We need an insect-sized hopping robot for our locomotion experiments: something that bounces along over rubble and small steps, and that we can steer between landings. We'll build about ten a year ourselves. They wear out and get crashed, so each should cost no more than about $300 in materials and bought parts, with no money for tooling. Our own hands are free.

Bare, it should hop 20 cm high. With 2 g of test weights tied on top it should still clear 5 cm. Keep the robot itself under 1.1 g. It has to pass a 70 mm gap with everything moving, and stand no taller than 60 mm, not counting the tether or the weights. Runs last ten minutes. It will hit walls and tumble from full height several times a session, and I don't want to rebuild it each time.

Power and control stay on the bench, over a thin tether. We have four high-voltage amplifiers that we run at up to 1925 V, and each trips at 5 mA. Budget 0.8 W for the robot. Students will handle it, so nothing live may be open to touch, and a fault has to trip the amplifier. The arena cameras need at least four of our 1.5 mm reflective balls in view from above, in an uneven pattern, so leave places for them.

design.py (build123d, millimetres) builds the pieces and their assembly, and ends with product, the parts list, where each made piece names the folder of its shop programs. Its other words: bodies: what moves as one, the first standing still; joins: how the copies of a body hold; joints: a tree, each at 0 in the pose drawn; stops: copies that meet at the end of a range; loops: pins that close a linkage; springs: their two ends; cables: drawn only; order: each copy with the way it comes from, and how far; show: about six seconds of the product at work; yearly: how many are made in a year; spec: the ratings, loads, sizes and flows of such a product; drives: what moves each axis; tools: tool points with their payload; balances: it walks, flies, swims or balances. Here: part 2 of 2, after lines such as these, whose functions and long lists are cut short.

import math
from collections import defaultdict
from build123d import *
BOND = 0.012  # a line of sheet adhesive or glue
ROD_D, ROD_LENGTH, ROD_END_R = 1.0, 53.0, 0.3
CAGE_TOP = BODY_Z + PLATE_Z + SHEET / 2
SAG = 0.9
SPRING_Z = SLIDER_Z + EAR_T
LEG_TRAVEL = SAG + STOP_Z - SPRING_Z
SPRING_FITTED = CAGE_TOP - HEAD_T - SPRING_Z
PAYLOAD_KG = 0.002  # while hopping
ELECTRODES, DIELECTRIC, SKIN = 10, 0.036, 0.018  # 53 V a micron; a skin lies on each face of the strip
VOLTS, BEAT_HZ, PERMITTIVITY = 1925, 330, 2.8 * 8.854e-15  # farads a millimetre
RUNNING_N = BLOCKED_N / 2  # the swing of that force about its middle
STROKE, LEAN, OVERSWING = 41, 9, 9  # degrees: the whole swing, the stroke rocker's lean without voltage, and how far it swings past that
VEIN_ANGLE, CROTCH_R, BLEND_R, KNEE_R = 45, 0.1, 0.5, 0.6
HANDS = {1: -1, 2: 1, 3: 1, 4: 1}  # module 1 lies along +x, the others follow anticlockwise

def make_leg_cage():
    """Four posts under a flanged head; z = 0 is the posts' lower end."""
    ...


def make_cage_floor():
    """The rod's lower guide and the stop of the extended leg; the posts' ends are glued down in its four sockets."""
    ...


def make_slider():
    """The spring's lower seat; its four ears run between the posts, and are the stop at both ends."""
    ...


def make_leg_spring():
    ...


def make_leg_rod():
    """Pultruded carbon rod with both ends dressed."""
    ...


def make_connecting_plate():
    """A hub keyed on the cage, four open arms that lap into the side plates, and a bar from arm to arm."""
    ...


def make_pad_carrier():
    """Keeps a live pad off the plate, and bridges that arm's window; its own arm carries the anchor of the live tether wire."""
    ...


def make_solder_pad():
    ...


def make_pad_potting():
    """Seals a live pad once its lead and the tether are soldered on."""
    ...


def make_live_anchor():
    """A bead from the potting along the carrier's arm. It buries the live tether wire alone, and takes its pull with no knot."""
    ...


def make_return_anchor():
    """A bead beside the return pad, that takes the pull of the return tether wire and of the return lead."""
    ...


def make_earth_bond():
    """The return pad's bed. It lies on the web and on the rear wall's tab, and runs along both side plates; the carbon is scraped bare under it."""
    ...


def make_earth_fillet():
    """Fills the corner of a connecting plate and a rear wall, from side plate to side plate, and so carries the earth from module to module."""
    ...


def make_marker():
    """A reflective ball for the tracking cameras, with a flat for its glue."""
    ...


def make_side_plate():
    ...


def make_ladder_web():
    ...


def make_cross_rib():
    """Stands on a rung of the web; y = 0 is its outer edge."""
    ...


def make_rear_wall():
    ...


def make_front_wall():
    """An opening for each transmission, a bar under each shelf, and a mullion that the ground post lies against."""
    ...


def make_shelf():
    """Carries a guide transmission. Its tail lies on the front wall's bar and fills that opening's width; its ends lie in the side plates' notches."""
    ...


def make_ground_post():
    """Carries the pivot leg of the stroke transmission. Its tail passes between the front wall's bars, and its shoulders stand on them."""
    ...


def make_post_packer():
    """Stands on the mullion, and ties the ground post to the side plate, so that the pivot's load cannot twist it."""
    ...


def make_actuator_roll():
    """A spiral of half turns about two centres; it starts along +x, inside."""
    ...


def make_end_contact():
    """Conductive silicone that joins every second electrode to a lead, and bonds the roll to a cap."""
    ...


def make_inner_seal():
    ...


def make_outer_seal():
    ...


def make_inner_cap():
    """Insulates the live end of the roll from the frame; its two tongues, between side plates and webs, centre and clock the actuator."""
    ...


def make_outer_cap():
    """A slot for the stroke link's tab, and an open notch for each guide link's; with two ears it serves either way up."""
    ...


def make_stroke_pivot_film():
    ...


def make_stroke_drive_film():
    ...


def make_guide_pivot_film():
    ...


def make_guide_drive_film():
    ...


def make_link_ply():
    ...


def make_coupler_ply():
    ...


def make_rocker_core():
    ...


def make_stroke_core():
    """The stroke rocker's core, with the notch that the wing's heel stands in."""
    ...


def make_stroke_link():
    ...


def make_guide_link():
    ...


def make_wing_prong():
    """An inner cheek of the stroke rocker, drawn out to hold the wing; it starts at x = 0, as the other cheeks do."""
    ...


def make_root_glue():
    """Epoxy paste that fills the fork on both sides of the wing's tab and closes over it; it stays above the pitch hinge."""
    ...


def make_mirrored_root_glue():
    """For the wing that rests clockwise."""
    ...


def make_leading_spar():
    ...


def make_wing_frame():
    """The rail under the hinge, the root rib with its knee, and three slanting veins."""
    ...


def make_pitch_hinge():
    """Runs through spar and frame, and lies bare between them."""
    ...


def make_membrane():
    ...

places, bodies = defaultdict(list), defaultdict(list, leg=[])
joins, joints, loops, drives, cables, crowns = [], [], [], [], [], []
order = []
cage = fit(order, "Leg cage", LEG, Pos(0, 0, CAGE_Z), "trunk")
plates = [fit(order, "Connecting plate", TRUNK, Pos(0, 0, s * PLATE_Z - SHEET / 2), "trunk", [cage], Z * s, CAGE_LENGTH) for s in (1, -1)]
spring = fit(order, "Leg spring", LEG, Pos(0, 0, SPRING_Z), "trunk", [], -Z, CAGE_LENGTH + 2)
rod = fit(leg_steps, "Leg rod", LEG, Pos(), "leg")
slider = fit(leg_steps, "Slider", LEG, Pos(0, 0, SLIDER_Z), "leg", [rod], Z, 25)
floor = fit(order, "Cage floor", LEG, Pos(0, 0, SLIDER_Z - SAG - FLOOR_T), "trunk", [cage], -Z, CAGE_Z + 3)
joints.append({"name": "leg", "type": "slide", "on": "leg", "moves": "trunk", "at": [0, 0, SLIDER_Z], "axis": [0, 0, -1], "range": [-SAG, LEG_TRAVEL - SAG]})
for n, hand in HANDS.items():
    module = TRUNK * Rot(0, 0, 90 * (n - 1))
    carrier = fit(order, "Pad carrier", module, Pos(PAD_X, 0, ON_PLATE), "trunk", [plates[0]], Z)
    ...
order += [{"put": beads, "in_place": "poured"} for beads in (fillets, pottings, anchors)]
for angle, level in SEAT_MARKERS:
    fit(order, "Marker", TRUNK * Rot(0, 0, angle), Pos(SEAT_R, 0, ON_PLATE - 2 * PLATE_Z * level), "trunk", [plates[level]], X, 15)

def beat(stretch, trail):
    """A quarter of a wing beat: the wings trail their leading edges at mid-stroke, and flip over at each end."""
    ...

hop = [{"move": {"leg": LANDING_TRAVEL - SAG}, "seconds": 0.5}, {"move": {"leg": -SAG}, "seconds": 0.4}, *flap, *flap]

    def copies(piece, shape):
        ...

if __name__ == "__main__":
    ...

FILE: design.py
    assembly = Compound(children=[
        *copies("Leg cage", make_leg_cage()),  # Leg cage
        *copies("Cage floor", make_cage_floor()),  # Cage floor
        *copies("Slider", make_slider()),  # Slider
        *copies("Leg spring", make_leg_spring()),  # Leg spring
        *copies("Leg rod", make_leg_rod()),  # Leg rod
        *copies("Connecting plate", make_connecting_plate()),  # Connecting plate
        *copies("Pad carrier", make_pad_carrier()),  # Pad carrier
        *copies("Solder pad", make_solder_pad()),  # Solder pad
        *copies("Pad potting", make_pad_potting()),  # Pad potting
        *copies("Live anchor", make_live_anchor()),  # Live anchor
        *copies("Return anchor", make_return_anchor()),  # Return anchor
        *copies("Earth bond", make_earth_bond()),  # Earth bond
        *copies("Earth fillet", make_earth_fillet()),  # Earth fillet
        *copies("Marker", make_marker()),  # Marker
        *copies("Side plate", make_side_plate()),  # Side plate
        *copies("Ladder web", make_ladder_web()),  # Ladder web
        *copies("Cross rib", make_cross_rib()),  # Cross rib
        *copies("Rear wall", make_rear_wall()),  # Rear wall
        *copies("Front wall", make_front_wall()),  # Front wall
        *copies("Shelf", make_shelf()),  # Shelf
        *copies("Ground post", make_ground_post()),  # Ground post
        *copies("Post packer", make_post_packer()),  # Post packer
        *copies("Inner cap", make_inner_cap()),  # Inner cap
        *copies("Inner seal", make_inner_seal()),  # Inner seal
        *copies("Outer seal", make_outer_seal()),  # Outer seal
        *copies("End contact", make_end_contact()),  # End contact
        *copies("Actuator roll", make_actuator_roll()),  # Actuator roll
        *copies("Outer cap", make_outer_cap()),  # Outer cap
        *copies("Stroke link", make_stroke_link()),  # Stroke link
        *copies("Guide link", make_guide_link()),  # Guide link
        *copies("Stroke pivot film", make_stroke_pivot_film()),  # Stroke pivot film
        *copies("Stroke drive film", make_stroke_drive_film()),  # Stroke drive film
        *copies("Guide pivot film", make_guide_pivot_film()),  # Guide pivot film
        *copies("Guide drive film", make_guide_drive_film()),  # Guide drive film
        *copies("Link ply", make_link_ply()),  # Link ply
        *copies("Coupler ply", make_coupler_ply()),  # Coupler ply
        *copies("Rocker core", make_rocker_core()),  # Rocker core
        *copies("Stroke core", make_stroke_core()),  # Stroke core
        *copies("Wing prong", make_wing_prong()),  # Wing prong
        *copies("Root glue", make_root_glue()),  # Root glue
        *copies("Mirrored root glue", make_mirrored_root_glue()),  # Mirrored root glue
        *copies("Leading spar", make_leading_spar()),  # Leading spar
        *copies("Pitch hinge", make_pitch_hinge()),  # Pitch hinge
        *copies("Wing frame", make_wing_frame()),  # Wing frame
        *copies("Membrane", make_membrane()),  # Membrane
    ])

CARBON = {"material": "phenolic laminate", "stock": "high-modulus carbon laminate, 0/90 cross-plied, 130 GPa or more", "finish": "black plastic"}  # it conducts
SEALANT = "neutral-curing (alkoxy) RTV silicone adhesive sealant"  # it lies on the copper of leads and pads, so it must give off no acid
EARTH_GLUE = "carbon-filled conductive epoxy resin, 10 ohm cm or less"
FRAME_CARBON = {**CARBON, "adhesive": EARTH_GLUE}  # in every slot and lap of the frame, where the cut edges lay the fibres bare
CARBON_PLY = {**CARBON, "stock": f"high-modulus carbon laminate, 0/-{VEIN_ANGLE}/0 to x, 200 GPa or more, with {BOND} acrylic sheet adhesive tacked on"}
CORE_CARBON = {**CARBON, "stock": f"{CARBON['stock']}, with {BOND} acrylic sheet adhesive tacked on both faces"}
GLASS_FIBRE = {"material": "phenolic laminate", "stock": "glass-epoxy laminate FR4, 30 kV/mm or more", "finish": "#c9bb98 plastic"}
POLYIMIDE = {"material": "PET", "stock": "polyimide film, 2.5 GPa, yield strain 0.03", "finish": "#e0a020 plastic", "flexible": True}
RESIN = {"material": "resin", "finish": "#e6e0dc plastic"}
STOCK = {
    **dict.fromkeys(["Leg cage", "Cage floor", "Slider"], RESIN),
    **dict.fromkeys(["Connecting plate", "Side plate", "Ladder web", "Cross rib", "Rear wall", "Front wall", "Shelf", "Ground post", "Post packer"], FRAME_CARBON),
    **dict.fromkeys(["Rocker core", "Stroke core"], CORE_CARBON),
    **dict.fromkeys(["Link ply", "Coupler ply", "Wing prong", "Leading spar", "Wing frame"], CARBON_PLY),
    **dict.fromkeys(["Pad carrier", "Stroke link", "Guide link"], GLASS_FIBRE),
    **dict.fromkeys(["Inner cap", "Outer cap"], {**GLASS_FIBRE, "finish": "black plastic"}),
    **dict.fromkeys(["Stroke pivot film", "Stroke drive film", "Guide pivot film", "Guide drive film", "Pitch hinge"], POLYIMIDE),
    "Membrane": {"material": "PET", "finish": "clear"},
    "Actuator roll": {"material": "silicone", "stock": f"silicone stack with {ELECTRODES} nanotube electrodes, spun and stamped in house", "finish": "#262224 plastic"},
    "End contact": {"material": "silicone", "stock": "carbon-filled conductive silicone adhesive film, neutral-curing", "finish": "black rubber"},
    "Solder pad": {"material": "copper", "finish": "copper"},
    "Leg spring": {"material": "stainless steel 304", "finish": "stainless steel"},
}

product = {
    "name": "Insect-scale hopping robot",
    "yearly": 10,
    "pieces": {
        **{name: {"folder": name.lower().replace(" ", "_"), **stock} for name, stock in STOCK.items()},
        "Leg rod": {"bought": "pultruded carbon fibre rod 1 x 53", "material": "carbon fibre", "finish": "black plastic", "grams": 0.065},
        "Pad potting": {"bought": "epoxy potting resin, one drop", "material": "epoxy resin", "finish": "clear", "grams": 0.0013},
        **dict.fromkeys(["Inner seal", "Outer seal"], {"bought": f"{SEALANT}, one bead", "material": "silicone", "finish": "#3a3c42 plastic", "grams": 0.0026}),
        "Live anchor": {"bought": f"{SEALANT}, one short bead", "material": "silicone", "finish": "clear", "grams": 0.0005},
        "Return anchor": {"bought": f"{SEALANT}, one drop", "material": "silicone", "finish": "clear", "grams": 0.0002},
        "Earth bond": {"bought": f"{EARTH_GLUE}, one stripe", "material": "epoxy resin", "finish": "black plastic", "grams": 0.0002},
        "Earth fillet": {"bought": f"{EARTH_GLUE}, one fillet", "material": "epoxy resin", "finish": "black plastic", "grams": 0.0003},
        **dict.fromkeys(["Root glue", "Mirrored root glue"], {"bought": "epoxy resin paste, one drop", "material": "epoxy resin", "finish": "black plastic", "grams": 0.0003}),
        "Marker": {"bought": "retroreflective tracking marker 1.5 mm", "material": "PS", "finish": "light grey plastic", "grams": 0.002},  # a light ball under reflective film
    },
    "bodies": dict(bodies),
    "joins": joins,
    "joints": joints,
    "loops": loops,
    "stops": [{"joint": "leg", "at": -SAG, "between": [slider, floor]}, {"joint": "leg", "at": LEG_TRAVEL - SAG, "between": [slider, cage]}],
    "springs": [{"copy": spring, "from": ["leg", [0, 0, SPRING_Z]], "to": ["trunk", [0, 0, SPRING_Z + SPRING_FITTED]]}],
    "drives": drives,
    # The 2 g of payload are a ring with a bore of 15, or four equal weights. They lie on the four crowns and are tied through the webs, clear of rod, pads and tether.
    "tools": [{"on": rib, "at": at, "payload_kg": PAYLOAD_KG / len(crowns)} for rib, at in crowns],
    "balances": True,
    # Supply: four bench amplifiers, one for each roll, give a 330 Hz sine from 0 to 1925 V, 3 mA at its peak, and trip at 5 mA; a roll stores 3 mJ.
    # The stroke has no stop, so their generator holds the beat at 330 Hz, and allows no more than 1300 V at any other: the films then stay at 2.2% through resonance.
    # They, their stop button, which drops their enables and discharges the rolls, and their tether are off the robot: its connector is the eight solder pads, all open from above.
    # A plug would weigh as much as a module, so the tether is plugged at the amplifiers only.
    # Each of its wires leaves the robot from an anchor of its own, 3.5 mm clear of the rod, and rises by itself to a spreader overhead: no live wire touches a return.
    # Roll n: amplifier n, live pad on its glass carrier on the upper plate, live lead, inner end contact, even electrodes;
    # odd electrodes, outer end contact, return lead, return pad on the module's upper web, amplifier's ground.
    # Earth: return pad, earth bond, upper web, rear wall and side plates, earth fillets, connecting plates; the other frame parts through the same epoxy in their slots.
    # Before the first run, every part of the frame must read under 1 kilohm to each return pad: 5 V at the trip current.
    # All that moves is earthed, and nothing live is bare: the pad is potted, the lead fully insulated, and the contact shut in by 0.2 of glass and of silicone.
    # There is no board, brake, encoder or sensor: cameras round the arena track the markers.
    "cables": cables,
    "order": order,
    "show": [*hop, *hop, {"move": {"leg": 0} | beat(0, 0)["move"], "seconds": 0.2}],
    "spec": {
        "grams": 0.97,  # 750 mg of flight body and 220 mg of leg
        "size": [57, 57, ROD_LENGTH],
        "volts": VOLTS,
        "watts": 0.8,
        "work": [{"drive": f"stretch {n}", "by": "motor", "out": f"stroke {n}", "travel": STROKE, "newtons": 0.1, "rated": RUNNING_N} for n in HANDS],  # the air's drag on a wing
        "loads": [
            {"on": plates[0], "newtons": 0.6, "way": [0, 0, -1], "at": [0, 0, CAGE_TOP]},  # the spring at the end of its working travel
            *[{"on": rib, "newtons": 0.2, "way": [0, 0, -1], "at": at} for rib, at in crowns],  # the payload in a landing
        ],
    },
}
